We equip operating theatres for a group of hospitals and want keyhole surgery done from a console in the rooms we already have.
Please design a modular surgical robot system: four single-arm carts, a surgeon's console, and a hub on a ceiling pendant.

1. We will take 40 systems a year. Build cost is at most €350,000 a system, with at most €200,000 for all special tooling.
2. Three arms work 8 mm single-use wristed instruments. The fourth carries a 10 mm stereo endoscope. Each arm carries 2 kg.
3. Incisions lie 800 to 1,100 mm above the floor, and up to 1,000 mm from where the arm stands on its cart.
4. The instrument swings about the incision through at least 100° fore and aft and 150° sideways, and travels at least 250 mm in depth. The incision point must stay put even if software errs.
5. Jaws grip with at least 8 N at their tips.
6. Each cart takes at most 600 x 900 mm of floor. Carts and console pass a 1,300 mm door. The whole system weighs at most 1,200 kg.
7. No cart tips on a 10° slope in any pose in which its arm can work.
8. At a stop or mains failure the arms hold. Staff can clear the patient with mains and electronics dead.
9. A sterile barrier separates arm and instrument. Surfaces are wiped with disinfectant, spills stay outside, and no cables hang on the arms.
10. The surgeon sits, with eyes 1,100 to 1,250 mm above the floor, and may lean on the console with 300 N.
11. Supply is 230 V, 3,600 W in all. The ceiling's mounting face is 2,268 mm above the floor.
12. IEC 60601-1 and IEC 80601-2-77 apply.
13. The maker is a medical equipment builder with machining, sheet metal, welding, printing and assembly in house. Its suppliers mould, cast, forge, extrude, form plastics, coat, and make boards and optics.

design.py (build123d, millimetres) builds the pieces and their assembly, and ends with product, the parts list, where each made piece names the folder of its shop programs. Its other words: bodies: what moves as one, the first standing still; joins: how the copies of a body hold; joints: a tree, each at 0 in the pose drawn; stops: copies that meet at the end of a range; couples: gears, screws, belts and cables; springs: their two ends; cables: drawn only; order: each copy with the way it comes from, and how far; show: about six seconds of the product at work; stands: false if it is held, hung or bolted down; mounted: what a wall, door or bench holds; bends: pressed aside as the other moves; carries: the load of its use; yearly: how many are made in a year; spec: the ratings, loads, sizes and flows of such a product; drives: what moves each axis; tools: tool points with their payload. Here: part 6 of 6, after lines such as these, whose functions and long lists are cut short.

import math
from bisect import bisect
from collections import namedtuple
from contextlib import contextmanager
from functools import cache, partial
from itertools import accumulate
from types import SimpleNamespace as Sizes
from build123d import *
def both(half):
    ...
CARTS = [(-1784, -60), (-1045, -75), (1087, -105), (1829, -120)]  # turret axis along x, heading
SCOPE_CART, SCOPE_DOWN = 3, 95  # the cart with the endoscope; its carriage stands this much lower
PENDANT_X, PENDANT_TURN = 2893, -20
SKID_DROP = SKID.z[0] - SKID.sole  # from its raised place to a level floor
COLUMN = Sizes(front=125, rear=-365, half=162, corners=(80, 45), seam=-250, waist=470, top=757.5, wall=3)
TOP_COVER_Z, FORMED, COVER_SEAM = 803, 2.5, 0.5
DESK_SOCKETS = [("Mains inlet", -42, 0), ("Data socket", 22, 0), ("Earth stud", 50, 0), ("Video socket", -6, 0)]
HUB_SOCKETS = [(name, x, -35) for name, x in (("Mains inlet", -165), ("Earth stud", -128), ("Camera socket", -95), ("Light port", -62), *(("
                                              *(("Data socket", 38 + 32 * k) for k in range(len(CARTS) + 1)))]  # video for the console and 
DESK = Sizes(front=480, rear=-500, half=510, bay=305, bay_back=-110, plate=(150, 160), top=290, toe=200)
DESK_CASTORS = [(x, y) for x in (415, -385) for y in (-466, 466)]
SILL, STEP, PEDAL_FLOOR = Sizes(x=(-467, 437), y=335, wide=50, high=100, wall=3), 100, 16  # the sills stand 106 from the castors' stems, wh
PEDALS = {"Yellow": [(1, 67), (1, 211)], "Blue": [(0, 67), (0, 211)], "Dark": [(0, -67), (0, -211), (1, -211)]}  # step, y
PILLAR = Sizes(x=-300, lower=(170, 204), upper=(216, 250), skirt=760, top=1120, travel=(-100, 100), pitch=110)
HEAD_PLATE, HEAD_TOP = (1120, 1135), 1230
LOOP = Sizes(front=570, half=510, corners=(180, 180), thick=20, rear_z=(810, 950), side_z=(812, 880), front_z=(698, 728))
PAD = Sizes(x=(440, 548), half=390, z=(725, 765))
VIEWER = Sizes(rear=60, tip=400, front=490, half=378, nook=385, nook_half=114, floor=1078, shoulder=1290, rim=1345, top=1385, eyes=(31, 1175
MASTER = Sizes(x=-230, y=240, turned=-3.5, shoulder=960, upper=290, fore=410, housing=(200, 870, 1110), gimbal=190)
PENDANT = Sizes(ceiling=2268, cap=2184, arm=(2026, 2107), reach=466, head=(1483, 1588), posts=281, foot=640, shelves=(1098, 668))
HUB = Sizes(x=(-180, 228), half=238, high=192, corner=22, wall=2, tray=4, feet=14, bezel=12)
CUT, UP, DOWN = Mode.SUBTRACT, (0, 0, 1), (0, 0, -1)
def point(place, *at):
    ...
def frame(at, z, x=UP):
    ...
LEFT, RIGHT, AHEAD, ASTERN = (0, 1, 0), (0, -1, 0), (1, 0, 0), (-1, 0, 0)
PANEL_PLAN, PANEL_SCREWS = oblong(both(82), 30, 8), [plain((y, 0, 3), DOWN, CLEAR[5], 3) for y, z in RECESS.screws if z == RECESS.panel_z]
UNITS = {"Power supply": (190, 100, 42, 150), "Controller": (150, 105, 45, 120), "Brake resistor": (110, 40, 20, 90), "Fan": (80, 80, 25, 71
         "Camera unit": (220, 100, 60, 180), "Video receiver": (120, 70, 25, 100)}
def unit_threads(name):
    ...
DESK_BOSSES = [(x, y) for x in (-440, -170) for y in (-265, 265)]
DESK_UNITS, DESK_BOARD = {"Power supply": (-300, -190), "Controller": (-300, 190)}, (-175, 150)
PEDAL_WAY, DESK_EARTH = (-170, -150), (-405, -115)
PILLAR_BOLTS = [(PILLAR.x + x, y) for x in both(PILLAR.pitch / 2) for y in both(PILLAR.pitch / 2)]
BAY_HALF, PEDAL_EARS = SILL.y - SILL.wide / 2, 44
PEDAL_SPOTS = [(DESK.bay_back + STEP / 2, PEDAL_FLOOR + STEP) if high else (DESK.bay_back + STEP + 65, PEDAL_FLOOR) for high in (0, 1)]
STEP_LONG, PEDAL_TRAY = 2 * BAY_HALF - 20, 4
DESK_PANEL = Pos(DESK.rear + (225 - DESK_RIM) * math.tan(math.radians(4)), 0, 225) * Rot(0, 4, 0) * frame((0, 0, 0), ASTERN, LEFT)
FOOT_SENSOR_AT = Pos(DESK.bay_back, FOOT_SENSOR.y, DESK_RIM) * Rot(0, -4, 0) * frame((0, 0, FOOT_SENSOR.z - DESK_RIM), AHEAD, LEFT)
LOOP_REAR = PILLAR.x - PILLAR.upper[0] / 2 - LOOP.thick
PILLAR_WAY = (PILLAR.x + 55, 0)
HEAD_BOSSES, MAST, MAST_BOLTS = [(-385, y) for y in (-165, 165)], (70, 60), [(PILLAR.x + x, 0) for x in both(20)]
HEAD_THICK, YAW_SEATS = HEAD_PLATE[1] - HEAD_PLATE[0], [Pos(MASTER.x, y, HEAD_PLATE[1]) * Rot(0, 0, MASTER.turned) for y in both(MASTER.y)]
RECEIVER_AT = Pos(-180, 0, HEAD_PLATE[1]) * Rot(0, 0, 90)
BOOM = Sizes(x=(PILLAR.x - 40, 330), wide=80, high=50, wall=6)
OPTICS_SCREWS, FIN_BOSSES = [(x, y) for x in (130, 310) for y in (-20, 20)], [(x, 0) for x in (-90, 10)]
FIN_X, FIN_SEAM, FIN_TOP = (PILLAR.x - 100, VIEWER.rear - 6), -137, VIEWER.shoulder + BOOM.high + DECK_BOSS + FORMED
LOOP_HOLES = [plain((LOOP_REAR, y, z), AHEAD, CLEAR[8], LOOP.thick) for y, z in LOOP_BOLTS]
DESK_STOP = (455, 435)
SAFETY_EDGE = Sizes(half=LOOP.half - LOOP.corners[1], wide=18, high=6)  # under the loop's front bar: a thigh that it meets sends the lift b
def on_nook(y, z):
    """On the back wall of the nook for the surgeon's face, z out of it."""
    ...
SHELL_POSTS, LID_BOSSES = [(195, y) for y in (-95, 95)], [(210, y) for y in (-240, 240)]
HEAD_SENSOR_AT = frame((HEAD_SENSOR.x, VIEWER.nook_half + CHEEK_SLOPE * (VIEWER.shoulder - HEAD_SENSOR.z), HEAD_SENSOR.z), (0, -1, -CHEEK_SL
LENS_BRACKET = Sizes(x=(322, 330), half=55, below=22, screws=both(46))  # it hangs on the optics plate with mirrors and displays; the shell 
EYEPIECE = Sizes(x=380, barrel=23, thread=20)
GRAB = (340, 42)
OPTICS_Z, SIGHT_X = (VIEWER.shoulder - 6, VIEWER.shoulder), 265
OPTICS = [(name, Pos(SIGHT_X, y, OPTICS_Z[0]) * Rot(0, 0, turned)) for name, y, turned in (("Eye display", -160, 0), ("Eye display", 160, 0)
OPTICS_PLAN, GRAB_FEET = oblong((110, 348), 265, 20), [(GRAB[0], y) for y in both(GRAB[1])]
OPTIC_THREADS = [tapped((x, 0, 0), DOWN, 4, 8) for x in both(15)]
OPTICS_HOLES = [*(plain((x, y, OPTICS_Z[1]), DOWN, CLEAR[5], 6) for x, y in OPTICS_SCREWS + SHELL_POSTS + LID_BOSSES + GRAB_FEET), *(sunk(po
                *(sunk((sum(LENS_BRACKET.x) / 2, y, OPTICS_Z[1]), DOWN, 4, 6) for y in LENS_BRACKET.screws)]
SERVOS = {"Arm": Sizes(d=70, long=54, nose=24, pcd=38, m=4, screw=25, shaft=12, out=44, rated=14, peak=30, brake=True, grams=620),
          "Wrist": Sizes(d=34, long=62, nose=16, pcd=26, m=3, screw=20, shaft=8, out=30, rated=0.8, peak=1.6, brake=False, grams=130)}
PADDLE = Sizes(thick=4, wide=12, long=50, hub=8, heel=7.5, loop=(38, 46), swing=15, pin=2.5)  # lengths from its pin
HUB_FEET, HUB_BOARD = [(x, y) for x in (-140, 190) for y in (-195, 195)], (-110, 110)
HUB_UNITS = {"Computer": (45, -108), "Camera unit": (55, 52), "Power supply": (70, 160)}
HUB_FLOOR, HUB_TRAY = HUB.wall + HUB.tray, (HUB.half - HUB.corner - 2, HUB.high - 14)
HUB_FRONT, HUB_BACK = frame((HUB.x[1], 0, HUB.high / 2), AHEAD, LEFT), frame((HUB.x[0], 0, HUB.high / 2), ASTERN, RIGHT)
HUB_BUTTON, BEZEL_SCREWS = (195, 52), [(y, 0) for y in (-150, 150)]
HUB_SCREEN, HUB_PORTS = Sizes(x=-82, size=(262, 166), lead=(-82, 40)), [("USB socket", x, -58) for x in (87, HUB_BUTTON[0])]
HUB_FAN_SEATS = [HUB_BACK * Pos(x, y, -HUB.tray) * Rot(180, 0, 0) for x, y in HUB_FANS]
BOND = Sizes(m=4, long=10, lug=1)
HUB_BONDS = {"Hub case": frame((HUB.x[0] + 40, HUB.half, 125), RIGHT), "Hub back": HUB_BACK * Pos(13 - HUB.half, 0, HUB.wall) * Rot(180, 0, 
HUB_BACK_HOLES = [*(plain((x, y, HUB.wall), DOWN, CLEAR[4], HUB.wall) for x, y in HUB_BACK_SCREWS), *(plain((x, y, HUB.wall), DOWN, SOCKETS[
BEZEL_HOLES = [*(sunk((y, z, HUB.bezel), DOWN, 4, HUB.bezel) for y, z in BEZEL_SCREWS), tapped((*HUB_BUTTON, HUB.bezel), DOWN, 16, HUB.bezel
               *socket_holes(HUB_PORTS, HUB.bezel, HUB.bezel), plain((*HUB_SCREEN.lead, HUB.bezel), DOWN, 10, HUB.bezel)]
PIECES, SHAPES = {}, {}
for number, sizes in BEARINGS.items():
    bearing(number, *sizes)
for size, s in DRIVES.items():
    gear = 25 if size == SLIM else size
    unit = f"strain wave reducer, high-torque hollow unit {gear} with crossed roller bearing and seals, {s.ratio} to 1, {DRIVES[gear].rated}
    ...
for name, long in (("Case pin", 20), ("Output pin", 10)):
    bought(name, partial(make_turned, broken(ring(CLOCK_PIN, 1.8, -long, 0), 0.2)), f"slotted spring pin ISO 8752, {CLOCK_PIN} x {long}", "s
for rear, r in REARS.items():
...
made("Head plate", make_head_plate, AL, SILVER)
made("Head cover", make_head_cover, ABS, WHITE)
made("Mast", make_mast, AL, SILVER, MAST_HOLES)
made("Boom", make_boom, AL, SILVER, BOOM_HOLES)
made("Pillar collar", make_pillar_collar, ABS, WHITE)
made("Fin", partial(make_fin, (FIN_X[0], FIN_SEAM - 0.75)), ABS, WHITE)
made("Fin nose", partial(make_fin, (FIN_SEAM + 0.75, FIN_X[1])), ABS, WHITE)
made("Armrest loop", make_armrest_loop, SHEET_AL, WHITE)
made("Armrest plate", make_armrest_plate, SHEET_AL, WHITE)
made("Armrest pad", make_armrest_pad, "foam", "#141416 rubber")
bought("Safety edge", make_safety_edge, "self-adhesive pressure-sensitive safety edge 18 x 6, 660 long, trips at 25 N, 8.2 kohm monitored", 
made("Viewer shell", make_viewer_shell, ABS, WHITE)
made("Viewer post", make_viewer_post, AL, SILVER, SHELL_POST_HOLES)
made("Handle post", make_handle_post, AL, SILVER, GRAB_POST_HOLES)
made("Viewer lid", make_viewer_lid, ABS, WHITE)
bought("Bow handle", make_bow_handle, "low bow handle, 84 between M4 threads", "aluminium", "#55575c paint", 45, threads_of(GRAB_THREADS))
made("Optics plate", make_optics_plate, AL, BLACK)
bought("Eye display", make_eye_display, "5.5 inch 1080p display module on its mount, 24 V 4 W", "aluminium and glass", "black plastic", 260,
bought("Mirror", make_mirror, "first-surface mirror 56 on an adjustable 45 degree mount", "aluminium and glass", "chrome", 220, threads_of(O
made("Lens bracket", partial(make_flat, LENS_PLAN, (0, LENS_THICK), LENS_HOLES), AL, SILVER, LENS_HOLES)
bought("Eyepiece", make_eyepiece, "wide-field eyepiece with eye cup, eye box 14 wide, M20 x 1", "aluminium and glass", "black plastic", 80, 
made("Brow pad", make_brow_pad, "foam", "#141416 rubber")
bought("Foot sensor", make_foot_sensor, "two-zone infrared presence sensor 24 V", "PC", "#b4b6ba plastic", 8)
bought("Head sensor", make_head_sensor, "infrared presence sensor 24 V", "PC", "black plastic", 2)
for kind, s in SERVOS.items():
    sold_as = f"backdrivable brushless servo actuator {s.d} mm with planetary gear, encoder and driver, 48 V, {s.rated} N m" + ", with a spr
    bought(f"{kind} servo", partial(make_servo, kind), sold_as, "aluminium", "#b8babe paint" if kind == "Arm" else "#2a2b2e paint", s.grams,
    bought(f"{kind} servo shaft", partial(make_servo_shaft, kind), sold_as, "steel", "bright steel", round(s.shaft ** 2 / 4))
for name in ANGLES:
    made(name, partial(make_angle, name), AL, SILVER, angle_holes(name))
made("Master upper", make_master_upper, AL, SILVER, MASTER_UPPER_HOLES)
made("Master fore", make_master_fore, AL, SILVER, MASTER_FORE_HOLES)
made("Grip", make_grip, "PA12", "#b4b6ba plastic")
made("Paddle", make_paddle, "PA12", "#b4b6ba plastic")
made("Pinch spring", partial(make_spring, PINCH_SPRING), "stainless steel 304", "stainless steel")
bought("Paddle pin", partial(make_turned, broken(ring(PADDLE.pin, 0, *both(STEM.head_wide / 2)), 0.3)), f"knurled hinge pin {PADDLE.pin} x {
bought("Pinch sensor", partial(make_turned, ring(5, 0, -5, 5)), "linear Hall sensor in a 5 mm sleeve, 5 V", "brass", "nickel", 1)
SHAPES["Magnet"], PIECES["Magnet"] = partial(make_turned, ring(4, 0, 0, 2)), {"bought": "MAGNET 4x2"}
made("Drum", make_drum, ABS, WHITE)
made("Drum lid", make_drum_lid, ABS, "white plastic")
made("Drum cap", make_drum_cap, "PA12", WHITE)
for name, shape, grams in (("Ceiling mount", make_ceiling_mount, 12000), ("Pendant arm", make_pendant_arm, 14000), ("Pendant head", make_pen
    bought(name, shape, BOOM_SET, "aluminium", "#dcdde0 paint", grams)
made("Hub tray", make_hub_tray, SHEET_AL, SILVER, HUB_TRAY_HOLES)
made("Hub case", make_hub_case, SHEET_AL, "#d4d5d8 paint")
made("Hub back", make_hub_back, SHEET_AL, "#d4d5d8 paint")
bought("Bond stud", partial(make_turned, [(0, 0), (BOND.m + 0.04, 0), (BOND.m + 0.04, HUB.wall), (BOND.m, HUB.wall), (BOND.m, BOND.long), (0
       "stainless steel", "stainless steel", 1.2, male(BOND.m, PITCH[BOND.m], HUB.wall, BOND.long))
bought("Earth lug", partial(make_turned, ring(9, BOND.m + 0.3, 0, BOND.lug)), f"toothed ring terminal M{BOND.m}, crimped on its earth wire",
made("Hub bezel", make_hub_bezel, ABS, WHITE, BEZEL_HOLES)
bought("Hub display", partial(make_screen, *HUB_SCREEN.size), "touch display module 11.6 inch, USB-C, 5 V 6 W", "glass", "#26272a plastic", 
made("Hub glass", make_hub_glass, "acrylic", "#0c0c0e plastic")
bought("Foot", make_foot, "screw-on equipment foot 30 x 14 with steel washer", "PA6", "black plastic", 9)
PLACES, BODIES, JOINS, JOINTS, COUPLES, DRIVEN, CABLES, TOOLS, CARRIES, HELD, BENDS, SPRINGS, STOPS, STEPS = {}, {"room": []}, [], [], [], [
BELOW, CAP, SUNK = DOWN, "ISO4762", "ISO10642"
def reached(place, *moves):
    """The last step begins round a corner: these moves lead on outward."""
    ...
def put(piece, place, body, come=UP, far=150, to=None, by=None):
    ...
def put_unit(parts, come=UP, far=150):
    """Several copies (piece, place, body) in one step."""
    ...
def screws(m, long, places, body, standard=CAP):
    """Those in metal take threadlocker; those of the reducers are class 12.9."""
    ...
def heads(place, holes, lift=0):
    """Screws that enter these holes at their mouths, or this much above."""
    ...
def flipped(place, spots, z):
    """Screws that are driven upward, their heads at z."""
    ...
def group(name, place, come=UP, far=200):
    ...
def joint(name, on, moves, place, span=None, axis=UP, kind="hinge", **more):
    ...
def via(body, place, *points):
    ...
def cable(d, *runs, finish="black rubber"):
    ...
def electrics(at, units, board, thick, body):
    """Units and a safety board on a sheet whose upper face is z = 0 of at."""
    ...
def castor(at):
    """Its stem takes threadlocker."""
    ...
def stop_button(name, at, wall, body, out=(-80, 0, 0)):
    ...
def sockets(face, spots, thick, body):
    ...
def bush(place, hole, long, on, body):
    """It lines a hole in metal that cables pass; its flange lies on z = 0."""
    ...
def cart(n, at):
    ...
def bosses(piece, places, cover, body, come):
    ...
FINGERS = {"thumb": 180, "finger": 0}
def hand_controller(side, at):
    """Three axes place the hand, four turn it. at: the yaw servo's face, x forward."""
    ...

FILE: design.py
def console():
    at = Rot(0, 0, -90)
    base = put("Console plate", at, "room")
    sills = put_unit([("Sill", at * Pos(SILL.x[0], y, DESK.plate[0] - SILL.high / 2), "room") for y in both(SILL.y)], BELOW, 30)
    with group("pedal tray", at, BELOW, 130):
        tray = put("Pedal tray", at, "room")
        put("Pedal step", at * Pos(PEDAL_SPOTS[1][0], -STEP_LONG / 2, PEDAL_FLOOR + STEP / 2) * Rot(0, 0, 90), "room", UP, 120, tray, "weld")
        put("Pedal rib", at * frame((0, 0, 0), RIGHT, AHEAD), "room", LEFT, 120, tray, "weld")
    JOINS.extend([sill, other, "weld"] for sill in sills for other in (base, tray))  # MIG, stitched
    for sill, y in zip(sills, both(SILL.y)):
        for x, way in zip(SILL.x, (ASTERN, AHEAD)):
            put("Sill plug", at * frame((x, y, DESK.plate[0] - SILL.high / 2), way), "room", UP, 20, sill, "press")
    for x, y in DESK_CASTORS:
        castor(at * Pos(x, y, 0))
    put_unit([("Lock nut", at * Pos(x, y, DESK.plate[1]), "room") for x, y in DESK_CASTORS], UP, 15)
    bush(at * Pos(*PEDAL_WAY, DESK.plate[1]), 25, 10, base, "room")
    screws(5, 8, [at * Pos(*DESK_EARTH, DESK.plate[1])], "room")
    for colour, spots in PEDALS.items():
        for k, (high, y) in enumerate(spots, 1):
            seat, name = at * Pos(PEDAL_SPOTS[high][0], y, PEDAL_SPOTS[high][1]), f"{colour.lower()} pedal {k}"
            switch, treadle = put_unit([("Pedal base", seat, "room"), (f"{colour} pedal", seat, name)], UP, 300)
            screws(3, 6, [seat * Pos(0, ear, 3) for ear in both(PEDAL_EARS)], "room")
            joint(name, "room", name, seat * Pos(-35, 0, 20), (0, 6), LEFT, holds_by=[switch, treadle])
    put("Console skirt", at, "room", UP, 60)
    electrics(at * Pos(0, 0, DESK.plate[1]), DESK_UNITS, DESK_BOARD, 10, "room")
    with group("console cover", at, UP, 160):
        cover = put("Console cover", at, "room")
        bosses("Console boss", [at * Pos(x, y, DESK.plate[1] + FORMED) for x, y in DESK_BOSSES], cover, "room", BELOW)
        put("Pillar collar", at, "room", UP, 20, cover, "glue")
        put("Foot sensor", at * FOOT_SENSOR_AT, "room", UP, 20, cover, "glue")
        put("Console panel", at * DESK_PANEL, "room", UP, 20)
        sockets(at * DESK_PANEL * Pos(0, 0, 3), DESK_SOCKETS, 3, "room")
        reached(at, (0, 0, -120))
        screws(5, 12, heads(at * DESK_PANEL, PANEL_SCREWS), "room")
        put_unit([("Nut M5", at * DESK_PANEL * Pos(h.at.X, 0, -FORMED - 4.7), "room") for h in PANEL_SCREWS], BELOW, 15)
        reached(at, (0, 0, -120))
    screws(5, 25, flipped(at, DESK_BOSSES, DESK.plate[0]), "room")
    lift = put_unit([("Pillar foot", at, "room"), ("Pillar top", at, "head")], UP, 160)
    screws(8, 25, flipped(at, PILLAR_BOLTS, DESK.plate[0]), "room")
    joint("console lift", "room", "head", at * Pos(PILLAR.x, 0, 880), PILLAR.travel, UP, "slide")
    DRIVEN.append({"joint": "console lift", "by": lift, "rated": 2000, "peak": 3000, "speed": 20, "brake": True})
    with group("armrest", at, UP, 500):
        loop = put("Armrest loop", at, "head")
        rest = put("Armrest plate", at, "head", UP, 250, loop, "weld")  # TIG
        bush(at * Pos(sum(PAD.x) / 2, 0, PAD.z[0] - 5) * Rot(180, 0, 0), 12, 5, rest, "head")
        pad = put("Armrest pad", at, "head", UP, 60, rest, "glue")
        put("Display", at * Pos(sum(PAD.x) / 2, 0, PAD.z[1] - 4), "head", UP, 20, pad, "glue")
        put("Safety edge", at * Pos(LOOP.front - LOOP.thick / 2, 0, LOOP.front_z[0]), "head", BELOW, 20, loop, "glue")
        stop_button("console stop", at * Pos(*DESK_STOP, PAD.z[0]), 5, "head", (0, 0, -30))
    screws(8, 35, heads(at, LOOP_HOLES), "head")
    CARRIES.append({"on": [pad], "newtons": 300})  # a surgeon who leans on both forearms
    with group("head", at, UP, 560):
        head = put("Head plate", at, "head")
        for spot, hole in ((PILLAR_WAY, 24), *(((MASTER.x - 45, y), 12) for y in both(MASTER.y))):
            bush(at * Pos(*spot, HEAD_PLATE[1]), hole, HEAD_THICK, head, "head")
        put("Mast", at, "head", UP, 30)
        screws(8, 30, flipped(at, MAST_BOLTS, HEAD_PLATE[0]), "head", SUNK)
        put("Video receiver", at * RECEIVER_AT, "head", UP, 40)
        screws(4, 20, heads(at * RECEIVER_AT, unit_threads("Video receiver"), HEAD_THICK), "head")
        for side, seat in zip(("left", "right"), YAW_SEATS):
            hand_controller(side, at * seat)
    screws(8, 30, [at * Pos(x, y, HEAD_PLATE[1]) for x, y in PILLAR_BOLTS], "head")
    with group("head cover", at, UP, 200):
        bosses("Lid boss", [at * Pos(x, y, HEAD_PLATE[1]) for x, y in HEAD_BOSSES], put("Head cover", at, "head"), "head", BELOW)
    screws(5, 25, flipped(at, HEAD_BOSSES, HEAD_PLATE[0]), "head")
    with group("viewer", at, UP, 100):
        put("Optics plate", at, "head")
        for name, place in OPTICS:
            put(name, at * place, "head", BELOW, 20)
            screws(4, 12, heads(at * place, OPTIC_THREADS, 6), "head", SUNK)
        put("Lens bracket", at * frame((LENS_BRACKET.x[0], 0, VIEWER.eyes[1]), AHEAD, LEFT), "head", RIGHT, 20)
        screws(4, 12, heads(at, OPTICS_HOLES[-2:]), "head", SUNK)
        put_unit([("Viewer post", at * Pos(x, y, VIEWER.floor + FORMED), "head") for x, y in SHELL_POSTS], BELOW, 170)
        screws(5, 16, [at * Pos(x, y, OPTICS_Z[1]) for x, y in SHELL_POSTS], "head")
        boom = put("Boom", at * Pos(BOOM.x[0], 0, VIEWER.shoulder + BOOM.high / 2), "head", UP, 30)
        bush(at * Pos(*PILLAR_WAY, VIEWER.shoulder) * Rot(180, 0, 0), 20, BOOM.wall, boom, "head")
        screws(5, 12, flipped(at, OPTICS_SCREWS, OPTICS_Z[0]), "head")
        with group("viewer lid", at, UP, 120):
            bosses("Lid boss", [at * Pos(x, y, OPTICS_Z[1]) for x, y in LID_BOSSES], put("Viewer lid", at, "head"), "head", BELOW)
            put("Bow handle", at * Pos(GRAB[0], 0, VIEWER.top), "head", UP, 20)
            put_unit([("Stud", place, "head") for place in flipped(at, GRAB_FEET, VIEWER.top - 12)], UP, 60)
            put_unit([("Handle post", at * Pos(x, y, OPTICS_Z[1]), "head") for x, y in GRAB_FEET], BELOW, 60)
        screws(5, 16, flipped(at, LID_BOSSES + GRAB_FEET, OPTICS_Z[0]), "head")
        reached(at, (0, 0, -220))
        with group("viewer shell", at, BELOW, 280):
            viewer = put("Viewer shell", at, "head")
            put("Brow pad", at * on_nook(0, sum(VIEWER.brow) / 2), "head", UP, 150, viewer, "glue")
            put("Head sensor", at * HEAD_SENSOR_AT, "head", AHEAD, 150, viewer, "glue")
        screws(5, 12, flipped(at, SHELL_POSTS, VIEWER.floor), "head")
        put_unit([("Eyepiece", at * frame((EYEPIECE.x, y, VIEWER.eyes[1]), AHEAD), "head") for y in both(VIEWER.eyes[0])], UP, 150)  # their eye boxes take eyes from 55 to 72 apart
    screws(8, 20, [at * Pos(x, y, VIEWER.shoulder + BOOM.wall) for x, y in MAST_BOLTS], "head")
    reached(at, (0, 0, BOOM.high))
    with group("fin", at, UP, 180):
        nose = put("Fin nose", at, "head")
        bosses("Deck boss", [at * Pos(x, y, VIEWER.shoulder + BOOM.high) for x, y in FIN_BOSSES], nose, "head", BELOW)
        strip = put("Seam strip", at * Pos(FIN_SEAM, 0, FIN_TOP - FORMED - COLUMN.wall), "head", BELOW, 10, nose, "glue")
        put("Fin", at, "head", UP, 180, strip, "glue")
    screws(5, 16, flipped(at, FIN_BOSSES, VIEWER.shoulder + BOOM.high - BOOM.wall), "head")
    reached(at, (0, 0, -110), (0, 700, 0))

    # the console's harness
    floor, (way, _) = DESK.plate[1], PILLAR_WAY
    (sx, sy), (cx, cy), (bx, by) = *DESK_UNITS.values(), DESK_BOARD
    inlet, data, earth, video = (y for _, y, _ in DESK_SOCKETS)
    for y, d, end, finish in ((inlet, 7, (sx - 95, sy, floor + 25), "black"), (data, 5, (cx - 75, cy, floor + 25), "black"), (earth, 3, (sx - 95, sy + 35, floor + 12), "green")):
        cable(d, via("room", at * DESK_PANEL, ((y, 0, -19), BELOW)), via("room", at, ((DESK.rear + 65, end[1] / 2, floor + 48 - 3 * d), (0, end[1], 0)), (end, AHEAD)), finish=f"{finish} rubber")
    cable(3, via("room", at * DESK_PANEL, ((earth + 3, 0, -14), AHEAD)), via("room", at, ((*DESK_EARTH, floor + 5), DOWN)), finish="green rubber")
    cable(3, via("room", at * DESK_PANEL, ((video, 0, -19), BELOW)),
          via("room", at, ((PILLAR.x - 125, -70, 240), RIGHT), *(((PILLAR.x + x, -122, 240), AHEAD) for x in both(80)), ((way + 75, -60, 225), LEFT), ((way + 40, -6.5, 215), ASTERN), ((way + 22, -6.5, 215), ASTERN), ((way, -6.5, 240), UP), ((way, -6.5, 700), UP)),
          via("head", at, *(((way + 6, 0, z), UP) for z in (HEAD_PLATE[0] - 30, HEAD_PLATE[1] + 28))), via("head", at * RECEIVER_AT, ((0, 12, UNITS["Video receiver"][2]), DOWN)), finish="orange rubber")
    cable(3, via("head", at, ((way, 0, HEAD_PLATE[1] + 10), UP)), via("head", at * RECEIVER_AT, ((30, 12, UNITS["Video receiver"][2]), DOWN)))
    cable(6, via("room", at, ((sx + 95, sy + 30, floor + 25), AHEAD), ((bx + 41, -90, floor + 20), LEFT), ((bx + 41, by - 50, floor + 44), LEFT), ((bx + 41, by - 18, floor + 22), DOWN)))
    cable(4, via("room", at, ((cx + 75, cy, floor + 36), AHEAD), ((bx - 20, by + 24, floor + 22), DOWN)))
    for (high, y), k in zip((spot for spots in PEDALS.values() for spot in spots), range(-3, 4)):
        x, z = PEDAL_SPOTS[high][0] - 42, PEDAL_SPOTS[high][1] + 6
        behind = [] if high else [((x - 12, y, z + 12), UP), ((x - 15, y + 6, z + STEP - 16), UP), ((x - 30, y + 56, z + STEP), ASTERN)]
        cable(2.5, via("room", at, ((x, y, z), ASTERN), *behind, ((DESK.bay_back - 12, y + 56 * (not high), PEDAL_FLOOR + STEP + 4), ASTERN), *(((PEDAL_WAY[0] + 2.6 * k, PEDAL_WAY[1], floor + z), UP) for z in (-16, 4)),
                     ((bx - 26 + 2.6 * k, -110, floor + 8), LEFT), ((bx - 26 + 2.6 * k, by - 60, floor + 12), LEFT), ((bx - 26 + 2.6 * k, by - 32, floor + 18), LEFT)))
    cable(2.5, via("room", at * FOOT_SENSOR_AT, ((0, 0, 0), BELOW)), via("room", at, ((DESK.bay_back - 11, by - 30, floor + 18), RIGHT), ((bx, by - 48, floor + 18), ASTERN), ((bx - 14, by - 32, floor + 18), LEFT)))
    cable(7, via("room", at, ((bx + 41, by - 2, floor + 22), UP), ((bx + 20, 60, 240), RIGHT), ((way + 34, 0, 215), ASTERN), ((way + 22, 0, 215), ASTERN), ((way, 0, 240), UP), ((way, 0, 700), UP)),
          via("head", at, ((way, 0, HEAD_PLATE[0] - 30), UP), ((way, 0, HEAD_PLATE[1] + 10), UP)))
    cable(5, via("room", at, ((bx + 41, by + 5, floor + 22), UP), ((bx + 10, 70, 228), RIGHT), ((way + 40, 6.5, 215), ASTERN), ((way + 22, 6.5, 215), ASTERN), ((PILLAR.x + 35, 6.5, 215), ASTERN)))
    cable(3, via("room", at, ((bx - 42, by - 4, floor + 18), UP), ((bx - 15, 60, 215), RIGHT), ((way + 34, 0, 207), ASTERN), ((way + 22, 0, 207), ASTERN)))
    for y in both(MASTER.y):
        cable(4, via("head", at, ((way, math.copysign(4, y), HEAD_PLATE[1] + 10), UP), ((way, y / 2, HEAD_PLATE[1] + 72), (0, y, 0)), ((MASTER.x + 12, y, HEAD_PLATE[1] + SERVOS["Arm"].long), DOWN)))
    for d, y, end, finish in ((3, -3, (SIGHT_X + 68, -160, VIEWER.eyes[1]), ASTERN), (3, 3, (SIGHT_X + 68, 160, VIEWER.eyes[1]), ASTERN), (2.5, 0, tuple(HEAD_SENSOR_AT.position), RIGHT)):
        start = via("head", at * RECEIVER_AT, ((6 * y, UNITS["Video receiver"][1] / 2, 12), LEFT)) if y else via("head", at, ((way, 0, HEAD_PLATE[1] + 10), UP))
        cable(d, start, via("head", at, ((way, y, HEAD_TOP - 20), UP), ((way, y, VIEWER.shoulder + 8), UP), ((way + 16, 4 * y, VIEWER.shoulder + 22), AHEAD), ((BOOM.x[1], 4 * y, VIEWER.shoulder + 22), AHEAD),
                            ((BOOM.x[1] + 28, 6 * y, OPTICS_Z[0]), DOWN), ((BOOM.x[1] + 28, end[1] - 30 * finish[1], end[2] + 22), DOWN), (end, finish)))
    screen, under = sum(PAD.x) / 2, PAD.z[0] - 14
    to_screen = [((screen - 40, LOOP.half - 110, under), (1, -2, 0)), ((screen, 12, under), RIGHT), ((screen, 0, under + 10), UP), ((screen, 0, PAD.z[1] - 4), UP)]
    to_edge = [((LOOP.front - 70, LOOP.half - 70, LOOP.front_z[0] - 6), (1, -1, 0)), ((LOOP.front - LOOP.thick / 2, SAFETY_EDGE.half, LOOP.front_z[0] - SAFETY_EDGE.high / 2), RIGHT)]
    for y, last in ((2, to_screen), (5, [((DESK_STOP[0] - 7.5, DESK_STOP[1], under - 8), AHEAD)]), (8, to_edge)):  # clipped inside the armrest's loop
        inside, rear = LOOP.half - LOOP.thick - y, LOOP_REAR + LOOP.thick + y
        cable(2.5, via("head", at, ((PILLAR.x - 60, PILLAR.upper[1] / 2, 900 + y), LEFT), ((rear, 220, 880), LEFT), ((rear, LOOP.half - LOOP.corners[0], 880), LEFT), ((LOOP_REAR + LOOP.corners[0], inside, 846), AHEAD),
                       ((80, inside, 790), (1, 0, -0.25)), ((340, inside, 720), (1, 0, -0.2)), *last))


def pendant():
    at = Pos(PENDANT_X, 0, 0) * Rot(0, 0, PENDANT_TURN - 90)
    drop = at * Pos(0, -PENDANT.reach, 0)
    mount, arm, head, shelf, _ = put_unit([("Ceiling mount", at, "room"), ("Pendant arm", at, "pendant arm"), ("Pendant head", drop, "pendant head"), *(("Pendant shelf", drop * Pos(0, 0, z), "pendant head") for z in PENDANT.shelves)])
    HELD.append(mount)
    joint("pendant swing", "room", "pendant arm", at * Pos(0, 0, PENDANT.arm[1] - 10), (-165, 165), holds_by=[mount, arm])
    joint("pendant turn", "pendant arm", "pendant head", drop * Pos(0, 0, PENDANT.arm[0] + 10), (-165, 165), holds_by=[arm, head], after={"pendant swing": 120})  # swung clear of the cart beside it
    hub, body = drop * Pos(0, 0, PENDANT.shelves[0] + HUB.feet), "pendant head"
    with group("hub", hub, UP, 20):
        put("Hub tray", hub, body)
        electrics(hub * Pos(0, 0, HUB_FLOOR), HUB_UNITS, HUB_BOARD, HUB.tray, body)
        sockets(hub * HUB_BACK, HUB_SOCKETS, HUB.tray, body)
        reached(hub, (0, 0, 120))
        put_unit([("Fan", hub * seat, body) for seat in HUB_FAN_SEATS], UP, 10)
        reached(hub, (0, 0, 100))
        screws(4, 10, [place for seat in HUB_FAN_SEATS for place in heads(hub * seat, unit_threads("Fan"), HUB.tray)], body, SUNK)
        bezel = put("Hub bezel", hub * HUB_FRONT, body, UP, 20)
        screws(4, 16, heads(hub * HUB_FRONT, BEZEL_HOLES[:2]), body, SUNK)
        put("Hub glass", hub * HUB_FRONT * Pos(0, 0, HUB.bezel), body, UP, 20, bezel, "glue")
        put("Hub display", hub * HUB_FRONT * Pos(HUB_SCREEN.x, 0, HUB.bezel), body, UP, 20, bezel, "glue")
        put_unit([(name, hub * HUB_FRONT * Pos(x, y, HUB.bezel + 3), body) for name, x, y in HUB_PORTS], UP, 30)
        put("Push button", hub * HUB_FRONT * Pos(*HUB_BUTTON, HUB.bezel + 3), body, UP, 30)  # the latching kind
        for piece, place, far in (("Hub case", hub, 450), ("Hub back", hub * HUB_BACK, 30)):
            with group(piece.lower(), hub, ASTERN, far):
                sheet, stud = put(piece, place, body), hub * HUB_BONDS[piece]
                put("Bond stud", stud, body, BELOW, 15, sheet, "press")
                put("Earth lug", stud * Pos(0, 0, HUB.wall), body, UP, 15)
                put("Nut M4", stud * Pos(0, 0, HUB.wall + BOND.lug), body, UP, 15)
        screws(4, 8, heads(hub * HUB_BACK, HUB_BACK_HOLES[:4]), body)
        JOINS.extend([foot, shelf, "rests"] for foot in put_unit([("Foot", hub * Pos(x, y, 0), body) for x, y in HUB_FEET], BELOW, 10))
        screws(4, 12, flipped(hub, HUB_FEET, -6), body)
    reached(hub, (500, 0, 0))
    (cx, cy), (vx, vy), (sx, sy), (bx, by) = *HUB_UNITS.values(), HUB_BOARD
    on_floor, back = hub * Pos(0, 0, HUB_FLOOR), hub * HUB_BACK
    computer, camera, supply = (x - UNITS[name][0] / 2 for name, (x, _) in HUB_UNITS.items())  # their rear faces
    for name, x, y in HUB_SOCKETS:
        d, end, finish = {"Mains inlet": (7, (supply, -x + 10, 25), "black"), "Earth stud": (3, (supply, -x, 30), "green"), "Camera socket": (5, (camera, -x - 20, 45), "black"), "Light port": (5, (camera, -x - 20, 45), "grey"),
                          "Video socket": (3, (computer, -x / 2 - 36, 45), "orange"), "Data socket": (5, (computer, -x - 25, 45), "black")}[name]
        cable(d, via(body, back, ((x, y, -22), BELOW)), via(body, on_floor, (end, AHEAD)), finish=f"{finish} rubber")
        if name == "Data socket":  # its stop loop
            lane = bx + (100 - x) / 10
            cable(2.5, via(body, back, ((x, y + 5, -22), BELOW)), via(body, on_floor, ((lane, 35 - x, 76), LEFT), ((lane, by - 50, 76), LEFT), ((bx + 41, by + (100 - x) / 12, 22), BELOW)))
        if name == "Earth stud":
            for k, stud in enumerate(HUB_BONDS.values()):
                lug = point(stud, 0, 0, HUB.wall + BOND.lug + 0.6) - Vector(0, 0, 4.5)
                cable(3, via(body, back, ((x, y + 3, -18 + 4 * k), LEFT)), via(body, hub, ((lug.X + 10 * k, HUB_TRAY[0] - 20, HUB.high / 2 + y + 22 - 3 * k), LEFT), (lug, UP)), finish="green rubber")
    for k, start in enumerate([(*HUB_SCREEN.lead, HUB.bezel), *((x, y, HUB.bezel + 3 - 22) for _, x, y in HUB_PORTS)]):
        cable(4, via(body, hub * HUB_FRONT, (start, BELOW)), via(body, on_floor, ((2 * cx - computer, cy + 25 * (k + 1), 50 - 12 * k), ASTERN)))
    for k, seat in enumerate(HUB_FAN_SEATS):
        cable(2.5, via(body, hub * seat, ((-32, 32, UNITS["Fan"][2]), UP)), via(body, on_floor, ((bx + 12 + 3 * k, by + 29, 80), (0.3, k, -1)), ((bx + 24, by + 29, 18), BELOW)))
    for d, a, b in ((5, (sx + 60, sy - 30, 42), (cx + 60, cy + 70, 60)), (4, (sx + 88, sy - 10, 42), (vx + 104, vy, 60)), (4, (vx, vy - 8, 60), (cx, cy + 50, 60)),
                    (4, (sx - 50, sy + 30, 42), (bx + 41, by - 18, 22)), (4, (cx - 100, cy + 85, 60), (bx + 5, by - 29, 18))):
        cable(d, via(body, on_floor, (a, UP), (((a[0] + b[0]) / 2, (a[1] + b[1]) / 2, 110 + 4 * d), (b[0] - a[0], b[1] - a[1], 0)), (b, BELOW)))
    cable(2.5, via(body, hub * HUB_FRONT, ((*HUB_BUTTON, -3), BELOW)), via(body, on_floor, ((bx + 40, by + 60, 100), ASTERN), ((bx - 42, by - 4, 18), BELOW)))


for n, (x, turned_by) in enumerate(CARTS, 1):
    with group(f"cart {n}", Rot(0, 0, turned_by), ASTERN, 2200):
        cart(n, Pos(x, 0, 0) * Rot(0, 0, turned_by))
with group("console", Pos(), RIGHT, 2000):
    console()
with group("pendant", Pos(), RIGHT, 2000):
    pendant()

def copies(piece):
    shape = SHAPES[piece]()
    return [place * shape for place in PLACES[piece]]


if __name__ == "__main__":
    assembly = Compound(children=[
        *copies("Chassis"),  # Chassis
        *copies("Frame post"),  # Frame post
        *copies("Top plate"),  # Top plate
        *copies("Ballast"),  # Ballast
        *copies("Screw M10x75"),  # Screw M10x75
        *copies("Keel"),  # Keel
        *copies("Screw M10x35"),  # Screw M10x35
        *copies("Battery"),  # Battery
        *copies("Screw M6x16"),  # Screw M6x16
        *copies("Skirt"),  # Skirt
        *copies("Deck"),  # Deck
        *copies("Tread plate"),  # Tread plate
        *copies("Sunk screw M4x10"),  # Sunk screw M4x10
        *copies("Nut M4"),  # Nut M4
        *copies("Deck boss"),  # Deck boss
        *copies("Screw M5x35"),  # Screw M5x35
        *copies("Castor"),  # Castor
        *copies("Castor hubs"),  # Castor hubs
        *copies("Castor tyre"),  # Castor tyre
        *copies("Kick plate"),  # Kick plate
        *copies("Sunk screw M6x20"),  # Sunk screw M6x20
        *copies("Jack"),  # Jack
        *copies("Jack ram"),  # Jack ram
        *copies("Skid"),  # Skid
        *copies("Sunk screw M8x35"),  # Sunk screw M8x35
        *copies("Skid sole"),  # Skid sole
        *copies("Tray"),  # Tray
        *copies("Power supply"),  # Power supply
        *copies("Screw M4x8"),  # Screw M4x8
        *copies("Controller"),  # Controller
        *copies("Brake resistor"),  # Brake resistor
        *copies("Fan"),  # Fan
        *copies("Standoff"),  # Standoff
        *copies("Safety board"),  # Safety board
        *copies("Screw M3x6"),  # Screw M3x6
        *copies("Screw M5x8"),  # Screw M5x8
        *copies("Front cover"),  # Front cover
        *copies("Cover block"),  # Cover block
        *copies("Top cover"),  # Top cover
        *copies("Display"),  # Display
        *copies("Stop button"),  # Stop button
        *copies("Stop head"),  # Stop head
        *copies("Panel nut"),  # Panel nut
        *copies("Handle washer"),  # Handle washer
        *copies("Handle"),  # Handle
        *copies("Screw M5x30"),  # Screw M5x30
        *copies("Turret"),  # Turret
        *copies("Turret seal"),  # Turret seal
        *copies("Reducer case 32"),  # Reducer case 32
        *copies("Reducer output 32"),  # Reducer output 32
        *copies("Wave generator 32"),  # Wave generator 32
        *copies("Rotor shaft 32"),  # Rotor shaft 32
        *copies("Rotor 32"),  # Rotor 32
        *copies("Motor housing 32"),  # Motor housing 32
        *copies("Stator 32"),  # Stator 32
        *copies("Bearing 6806 outer"),  # Bearing 6806 outer
        *copies("Bearing 6806 inner"),  # Bearing 6806 inner
        *copies("Brake large twin"),  # Brake large twin
        *copies("Brake disc large twin"),  # Brake disc large twin
        *copies("Screw M3x25"),  # Screw M3x25
        *copies("Motor ring large"),  # Motor ring large
        *copies("Cable tube 32"),  # Cable tube 32
        *copies("Output ring large"),  # Output ring large
        *copies("Drive board large"),  # Drive board large
        *copies("Screw M2.5x8"),  # Screw M2.5x8
        *copies("Case pin"),  # Case pin
        *copies("Output pin"),  # Output pin
        *copies("Screw M5x25"),  # Screw M5x25
        *copies("Screw M5x22"),  # Screw M5x22
        *copies("Spacer"),  # Spacer
        *copies("Rear cover"),  # Rear cover
        *copies("Recess"),  # Recess
        *copies("Seam strip"),  # Seam strip
        *copies("Rear hood"),  # Rear hood
        *copies("Cable hook"),  # Cable hook
        *copies("Connector panel"),  # Connector panel
        *copies("Mains inlet"),  # Mains inlet
        *copies("Data socket"),  # Data socket
        *copies("Earth stud"),  # Earth stud
        *copies("Nut M6"),  # Nut M6
        *copies("Release button"),  # Release button
        *copies("Upper arm"),  # Upper arm
        *copies("Screw M5x16"),  # Screw M5x16
        *copies("Reducer case 25"),  # Reducer case 25
        *copies("Reducer output 25"),  # Reducer output 25
        *copies("Wave generator 25"),  # Wave generator 25
        *copies("Rotor shaft 25"),  # Rotor shaft 25
        *copies("Rotor 25"),  # Rotor 25
        *copies("Motor housing 25"),  # Motor housing 25
        *copies("Stator 25"),  # Stator 25
        *copies("Brake large"),  # Brake large
        *copies("Brake disc large"),  # Brake disc large
        *copies("Screw M3x20"),  # Screw M3x20
        *copies("Cable tube 25"),  # Cable tube 25
        *copies("Screw M4x20"),  # Screw M4x20
        *copies("Forearm"),  # Forearm
        *copies("Screw M4x14"),  # Screw M4x14
        *copies("Roll link"),  # Roll link
        *copies("Reducer case 17"),  # Reducer case 17
        *copies("Reducer output 17"),  # Reducer output 17
        *copies("Wave generator 17"),  # Wave generator 17
        *copies("Rotor shaft 17"),  # Rotor shaft 17
        *copies("Rotor 17"),  # Rotor 17
        *copies("Motor housing 17"),  # Motor housing 17
        *copies("Stator 17"),  # Stator 17
        *copies("Bearing 6804 outer"),  # Bearing 6804 outer
        *copies("Bearing 6804 inner"),  # Bearing 6804 inner
        *copies("Brake small"),  # Brake small
        *copies("Brake disc small"),  # Brake disc small
        *copies("Screw M2.5x16"),  # Screw M2.5x16
        *copies("Motor ring small"),  # Motor ring small
        *copies("Cable tube 17"),  # Cable tube 17
        *copies("Output ring small"),  # Output ring small
        *copies("Drive board small"),  # Drive board small
        *copies("Tilt housing"),  # Tilt housing
        *copies("Screw M3x12"),  # Screw M3x12
        *copies("Push button"),  # Push button
        *copies("Reducer case 25 slim"),  # Reducer case 25 slim
        *copies("Reducer output 25 slim"),  # Reducer output 25 slim
        *copies("Wave generator 25 slim"),  # Wave generator 25 slim
        *copies("Rotor shaft 25 slim"),  # Rotor shaft 25 slim
        *copies("Rotor 25 slim"),  # Rotor 25 slim
        *copies("Motor housing 25 slim"),  # Motor housing 25 slim
        *copies("Stator 25 slim"),  # Stator 25 slim
        *copies("Brake small twin"),  # Brake small twin
        *copies("Brake disc small twin"),  # Brake disc small twin
        *copies("Screw M2.5x22"),  # Screw M2.5x22
        *copies("Cable tube 25 slim"),  # Cable tube 25 slim
        *copies("Fixed pulley"),  # Fixed pulley
        *copies("Lower link"),  # Lower link
        *copies("Pivot sleeve"),  # Pivot sleeve
        *copies("Sunk screw M3x8"),  # Sunk screw M3x8
        *copies("Bearing 6805 outer"),  # Bearing 6805 outer
        *copies("Bearing 6805 inner"),  # Bearing 6805 inner
        *copies("Bearing spacer"),  # Bearing spacer
        *copies("Pivot shaft"),  # Pivot shaft
        *copies("Cable liner"),  # Cable liner
        *copies("Dowel"),  # Dowel
        *copies("Moving pulley"),  # Moving pulley
        *copies("Lower band"),  # Lower band
        *copies("Lower band tab"),  # Lower band tab
        *copies("Band shoe"),  # Band shoe
        *copies("Shoe screw"),  # Shoe screw
        *copies("Lower lid"),  # Lower lid
        *copies("Sunk screw M3x10"),  # Sunk screw M3x10
        *copies("Upper lid"),  # Upper lid
        *copies("Spar"),  # Spar
        *copies("Pivot keeper"),  # Pivot keeper
        *copies("Screw M4x10"),  # Screw M4x10
        *copies("Rail"),  # Rail
        *copies("Rail block"),  # Rail block
        *copies("Screw M3x8"),  # Screw M3x8
        *copies("Slide motor"),  # Slide motor
        *copies("Ball screw"),  # Ball screw
        *copies("Spindle bracket"),  # Spindle bracket
        *copies("Ball nut"),  # Ball nut
        *copies("Slide arm"),  # Slide arm
        *copies("Screw M3x10"),  # Screw M3x10
        *copies("Bearing 625 outer"),  # Bearing 625 outer
        *copies("Bearing 625 inner"),  # Bearing 625 inner
        *copies("Spar cover"),  # Spar cover
        *copies("Spar cap"),  # Spar cap
        *copies("Knuckle cap"),  # Knuckle cap
        *copies("Tool lip left"),  # Tool lip left
        *copies("Tool lip right"),  # Tool lip right
        *copies("Upper band"),  # Upper band
        *copies("Upper band tab"),  # Upper band tab
        *copies("Upper link"),  # Upper link
        *copies("Screw M4x16"),  # Screw M4x16
        *copies("Motor plate"),  # Motor plate
        *copies("Tool motor"),  # Tool motor
        *copies("Tool motor shaft"),  # Tool motor shaft
        *copies("Sunk screw M3x30"),  # Sunk screw M3x30
        *copies("Drive spring"),  # Drive spring
        *copies("Drive disc"),  # Drive disc
        *copies("Spline nut"),  # Spline nut
        *copies("Carriage lid"),  # Carriage lid
        *copies("Carriage cover"),  # Carriage cover
        *copies("Adapter floor"),  # Adapter floor
        *copies("Coupling disc"),  # Coupling disc
        *copies("Sterile adapter"),  # Sterile adapter
        *copies("Cannula holder"),  # Cannula holder
        *copies("Holder dowel"),  # Holder dowel
        *copies("Screw M4x25"),  # Screw M4x25
        *copies("Cannula 8"),  # Cannula 8
        *copies("Cannula collar"),  # Cannula collar
        *copies("Cannula strap"),  # Cannula strap
        *copies("Clamp lever"),  # Clamp lever
        *copies("Port seal 8"),  # Port seal 8
        *copies("Tool chassis"),  # Tool chassis
        *copies("Eyelet"),  # Eyelet
        *copies("Bearing 688 outer"),  # Bearing 688 outer
        *copies("Bearing 688 inner"),  # Bearing 688 inner
        *copies("Roll spool"),  # Roll spool
        *copies("Roll nipple"),  # Roll nipple
        *copies("Tool shaft"),  # Tool shaft
        *copies("Clevis"),  # Clevis
        *copies("Tendon seal"),  # Tendon seal
        *copies("Wrist"),  # Wrist
        *copies("Tendon nipple"),  # Tendon nipple
        *copies("Idler"),  # Idler
        *copies("Wrist pin"),  # Wrist pin
        *copies("Jaw"),  # Jaw
        *copies("Jaw washer"),  # Jaw washer
        *copies("Inner jaw"),  # Inner jaw
        *copies("Jaw pin"),  # Jaw pin
        *copies("Bearing 6700 outer"),  # Bearing 6700 outer
        *copies("Bearing 6700 inner"),  # Bearing 6700 inner
        *copies("Tool spindle"),  # Tool spindle
        *copies("Capstan"),  # Capstan
        *copies("Tool frame"),  # Tool frame
        *copies("Insert M3"),  # Insert M3
        *copies("Bearing MR84 outer"),  # Bearing MR84 outer
        *copies("Bearing MR84 inner"),  # Bearing MR84 inner
        *copies("Sunk screw M3x16"),  # Sunk screw M3x16
        *copies("Set screw M3x3"),  # Set screw M3x3
        *copies("Tool cover"),  # Tool cover
        *copies("Cap 32"),  # Cap 32
        *copies("Cap 25"),  # Cap 25
        *copies("Light ring"),  # Light ring
        *copies("Cap 25 slim"),  # Cap 25 slim
        *copies("Cap 17"),  # Cap 17
        *copies("Scope lip left"),  # Scope lip left
        *copies("Scope lip right"),  # Scope lip right
        *copies("Cannula 10"),  # Cannula 10
        *copies("Port seal 10"),  # Port seal 10
        *copies("Scope chassis"),  # Scope chassis
        *copies("Bearing 6702 outer"),  # Bearing 6702 outer
        *copies("Bearing 6702 inner"),  # Bearing 6702 inner
        *copies("Scope spool"),  # Scope spool
        *copies("Scope frame"),  # Scope frame
        *copies("Scope cover"),  # Scope cover
        *copies("Endoscope"),  # Endoscope
        *copies("Set screw M3x5"),  # Set screw M3x5
        *copies("Console plate"),  # Console plate
        *copies("Sill"),  # Sill
        *copies("Sill plug"),  # Sill plug
        *copies("Pedal tray"),  # Pedal tray
        *copies("Pedal step"),  # Pedal step
        *copies("Pedal rib"),  # Pedal rib
        *copies("Lock nut"),  # Lock nut
        *copies("Cable bush 25x10"),  # Cable bush 25x10
        *copies("Pedal base"),  # Pedal base
        *copies("Yellow pedal"),  # Yellow pedal
        *copies("Blue pedal"),  # Blue pedal
        *copies("Dark pedal"),  # Dark pedal
        *copies("Console skirt"),  # Console skirt
        *copies("Console cover"),  # Console cover
        *copies("Console boss"),  # Console boss
        *copies("Pillar collar"),  # Pillar collar
        *copies("Foot sensor"),  # Foot sensor
        *copies("Console panel"),  # Console panel
        *copies("Video socket"),  # Video socket
        *copies("Screw M5x12"),  # Screw M5x12
        *copies("Nut M5"),  # Nut M5
        *copies("Pillar foot"),  # Pillar foot
        *copies("Pillar top"),  # Pillar top
        *copies("Screw M8x25"),  # Screw M8x25
        *copies("Armrest loop"),  # Armrest loop
        *copies("Armrest plate"),  # Armrest plate
        *copies("Cable bush 12x5"),  # Cable bush 12x5
        *copies("Armrest pad"),  # Armrest pad
        *copies("Safety edge"),  # Safety edge
        *copies("Screw M8x35"),  # Screw M8x35
        *copies("Head plate"),  # Head plate
        *copies("Cable bush 24x15"),  # Cable bush 24x15
        *copies("Cable bush 12x15"),  # Cable bush 12x15
        *copies("Mast"),  # Mast
        *copies("Sunk screw M8x30"),  # Sunk screw M8x30
        *copies("Video receiver"),  # Video receiver
        *copies("Arm servo"),  # Arm servo
        *copies("Arm servo shaft"),  # Arm servo shaft
        *copies("Sunk screw M4x25"),  # Sunk screw M4x25
        *copies("Yaw bracket"),  # Yaw bracket
        *copies("Drum lid"),  # Drum lid
        *copies("Screw M4x12"),  # Screw M4x12
        *copies("Set screw"),  # Set screw
        *copies("Master upper"),  # Master upper
        *copies("Drum"),  # Drum
        *copies("Drum cap"),  # Drum cap
        *copies("Master fore"),  # Master fore
        *copies("Wrist servo"),  # Wrist servo
        *copies("Wrist servo shaft"),  # Wrist servo shaft
        *copies("Sunk screw M3x20"),  # Sunk screw M3x20
        *copies("Outer gimbal"),  # Outer gimbal
        *copies("Middle gimbal"),  # Middle gimbal
        *copies("Inner gimbal"),  # Inner gimbal
        *copies("Grip"),  # Grip
        *copies("Insert M4"),  # Insert M4
        *copies("Pinch sensor"),  # Pinch sensor
        *copies("Pinch spring"),  # Pinch spring
        *copies("Paddle"),  # Paddle
        *copies("Magnet"),  # Magnet
        *copies("Paddle pin"),  # Paddle pin
        *copies("Screw M8x30"),  # Screw M8x30
        *copies("Head cover"),  # Head cover
        *copies("Lid boss"),  # Lid boss
        *copies("Optics plate"),  # Optics plate
        *copies("Eye display"),  # Eye display
        *copies("Sunk screw M4x12"),  # Sunk screw M4x12
        *copies("Mirror"),  # Mirror
        *copies("Lens bracket"),  # Lens bracket
        *copies("Viewer post"),  # Viewer post
        *copies("Boom"),  # Boom
        *copies("Cable bush 20x6"),  # Cable bush 20x6
        *copies("Viewer lid"),  # Viewer lid
        *copies("Bow handle"),  # Bow handle
        *copies("Stud"),  # Stud
        *copies("Handle post"),  # Handle post
        *copies("Viewer shell"),  # Viewer shell
        *copies("Brow pad"),  # Brow pad
        *copies("Head sensor"),  # Head sensor
        *copies("Eyepiece"),  # Eyepiece
        *copies("Screw M8x20"),  # Screw M8x20
        *copies("Fin nose"),  # Fin nose
        *copies("Fin"),  # Fin
        *copies("Ceiling mount"),  # Ceiling mount
        *copies("Pendant arm"),  # Pendant arm
        *copies("Pendant head"),  # Pendant head
        *copies("Pendant shelf"),  # Pendant shelf
        *copies("Hub tray"),  # Hub tray
        *copies("Computer"),  # Computer
        *copies("Camera unit"),  # Camera unit
        *copies("Camera socket"),  # Camera socket
        *copies("Light port"),  # Light port
        *copies("Hub bezel"),  # Hub bezel
        *copies("Sunk screw M4x16"),  # Sunk screw M4x16
        *copies("Hub glass"),  # Hub glass
        *copies("Hub display"),  # Hub display
        *copies("USB socket"),  # USB socket
        *copies("Hub case"),  # Hub case
        *copies("Bond stud"),  # Bond stud
        *copies("Earth lug"),  # Earth lug
        *copies("Hub back"),  # Hub back
        *copies("Foot"),  # Foot
    ])


def pose(turret, shoulder, elbow, tilt, roll, pitch, insertion, wrist, hands, lift, parked=True):
    moves = {"console lift": lift, "yellow pedal 1": 6 * (wrist > 0)}
    for n, (x, _) in enumerate(CARTS, 1):
        side = math.copysign(1, x)
        moves |= {f"turret {n}": side * turret, f"shoulder {n}": shoulder, f"elbow {n}": elbow, f"tilt {n}": tilt, f"roll {n}": side * roll, f"pitch {n}": pitch, f"insertion {n}": insertion + SCOPE_DOWN * (n == SCOPE_CART)}
        shares = (3,) if n == SCOPE_CART else (4, 0.6, -0.5, 0.3 * (wrist > 0))
        moves |= {f"disc {k} of {n}": share * wrist for k, share in enumerate(shares, 1)} | {f"{name} skid {n}": SKID_DROP * parked for name in ("left", "right")}
    for side, way in (("left", -1), ("right", 1)):
        moves |= {f"{side} {axis}": share * hands for axis, share in (("yaw", 0.25 * way), ("shoulder", -0.3), ("elbow", 0.25), ("platform", 0.5 * way), ("pitch", 0.8), ("swivel", -0.6), ("twist", 3 * way))}
        moves |= {f"{side} {finger}": PADDLE.swing * (wrist < 0) for finger in FINGERS}
    return moves


product = {
    "name": "Modular surgical robot system",
    "yearly": 40,
    "pieces": {name: PIECES[name] for name in PLACES},
    "bodies": BODIES, "joins": JOINS, "joints": JOINTS, "stops": STOPS, "couples": COUPLES, "drives": DRIVEN, "tools": TOOLS, "carries": CARRIES, "bends": BENDS, "springs": SPRINGS,
    # Each cart: fused inlet 100-240 V 6.3 A (7 mm cord) to the supply, which takes at most 600 W, charges the 48 V battery and adds its current at peaks (6 mm). Two 3 mm earth wires run from the stud to the supply and to the frame's own screw.
    #   48 V 12 A, through the two stop relays of the safety board (6 mm), which also feeds the brake resistor (4 mm). Its plugs for supply and drives have two 10 A contacts for each pole.
    #   It runs on in two AWG 16 cores (1.8 mm, 15 A) beside the signal cable, from drive board to drive board through the hollow joints and the pitch links' pivots to the spindle motor:
    #     turret, shoulder, elbow: large drive board, 12 A peak; tilt, roll, pitch: small drive board, 4 A peak. The controller keeps the sum under the rail's 12 A.
    #     The bus plugs have eight ways, with two 6.5 A contacts for each pole; the motor's plug has six, two for each phase.
    #     Each board drives its motor (three 1.5 mm leads) and its brake (two 1.2 mm leads, 0.13 A), and reads the motor's and the output's encoder ring from its own back.
    #     insertion: driver, encoder and brake in the spindle motor's case; behind its 3 A fuse, four tool motors with their own drivers and encoders (flat cables in a rolling loop to the carriage).
    #   24 V 4 A, in the signal cable: light rings (the elbow's board, 2.5 mm), arm clutch button (the tilt's board, 2.5 mm), tool and port clutch buttons (the spindle motor's inputs).
    #   24 V from the safety board: controller (4 mm; data socket, 5 mm), display (3 mm); 48 V: fan (2.5 mm). The stop button's two contacts (3 mm) drop both relays: all motors lose power, the brakes close.
    #   The controller's outputs and inputs work the four jacks, which have their own drivers, and read their load switches (3 mm).
    #   48 V 0.13 A from the battery's 1 A outlet (3 mm) to the release button. Held, it takes the turret brake's coil off its board and puts it on the battery (3 mm, four cores), past relays, boards and controller.
    #     To undock without power, staff unlatch the tool and draw it out, open the cannula's strap, and swing the arm aside, or turn the jacks' rings and roll the cart away. The brakes that carry weight stay shut.
    # Console: inlet, supply and earth as above. 48 V through the safety board's relays: lifting column (5 mm), and up its duct (7 mm) fourteen servos with their own drivers and encoders (4, 3 and 2.5 mm bus).
    #   The six arm servos switch their own brakes, which close when the 48 V goes. Each grip's pinch sensor goes to the input of its last servo (1.5 mm).
    #   24 V: video receiver (3 mm), head sensor, foot sensor and seven pedals (2.5 mm), touchscreen, safety edge and stop button (2.5 mm from the column; its stop loop, 3 mm, holds the relays in).
    # Video: from its socket up the column (3 mm, two fibres) to the receiver.
    # Hub: inlet and supply as above. From the earth stud in its tray, 3 mm wires run to the supply and to the studs of case and back.
    #   48 V, 4.4 of its 12.5 A: computer (5 mm), camera unit (4 mm). 48 and 24 V: safety board (4 mm) and its three fans (2.5 mm).
    # The endoscope's camera socket and light port go to the camera unit (5 mm); each data socket has its own port (5 mm).
    #   The computer's USB ports serve the touch display and the two sockets in the front (4 mm).
    #   The computer's watchdog (4 mm) and the on button (2.5 mm) hold that board's relays in, and these feed the stop loop through the five data sockets (2.5 mm).
    # A cable of several cores is drawn as one, without its plugs and ties; the loose cords between the units and the endoscope's lead, which are plugged in for an operation, are left off
    "cables": CABLES,
    "order": STEPS[0],
    # Only the pendant is mounted, on the ceiling; the carts and the console stand free.
    # On its castors a cart tips at 17 degrees as drawn. The jacks' load switches free the arm only with both skids down: stretched out sideways it then tips at 15 degrees, or under 215 N m.
    "stands": False, "mounted": HELD,
    "show": [{"move": pose(0, 0, 0, 0, 0, 0, 0, 0, 0, 0), "seconds": 0.4}, {"move": pose(12, -12, 25, -13, 0, 45, 0, 0, 0, 40), "seconds": 1.6}, {"move": pose(12, -12, 25, -13, 20, 65, -120, 45, 25, 40), "seconds": 1.4},
             {"move": pose(12, -12, 25, -13, -20, 35, -60, -45, -25, 40), "seconds": 1.4}, {"move": pose(0, 0, 0, 0, 0, 0, 0, 0, 0, 0), "seconds": 1.3}, {"move": pose(0, 0, 0, 0, 0, 0, 0, 0, 0, 0, False), "seconds": 0.3}],
    "spec": {"grams": 980000, "volts": 230, "watts": 3600},
}
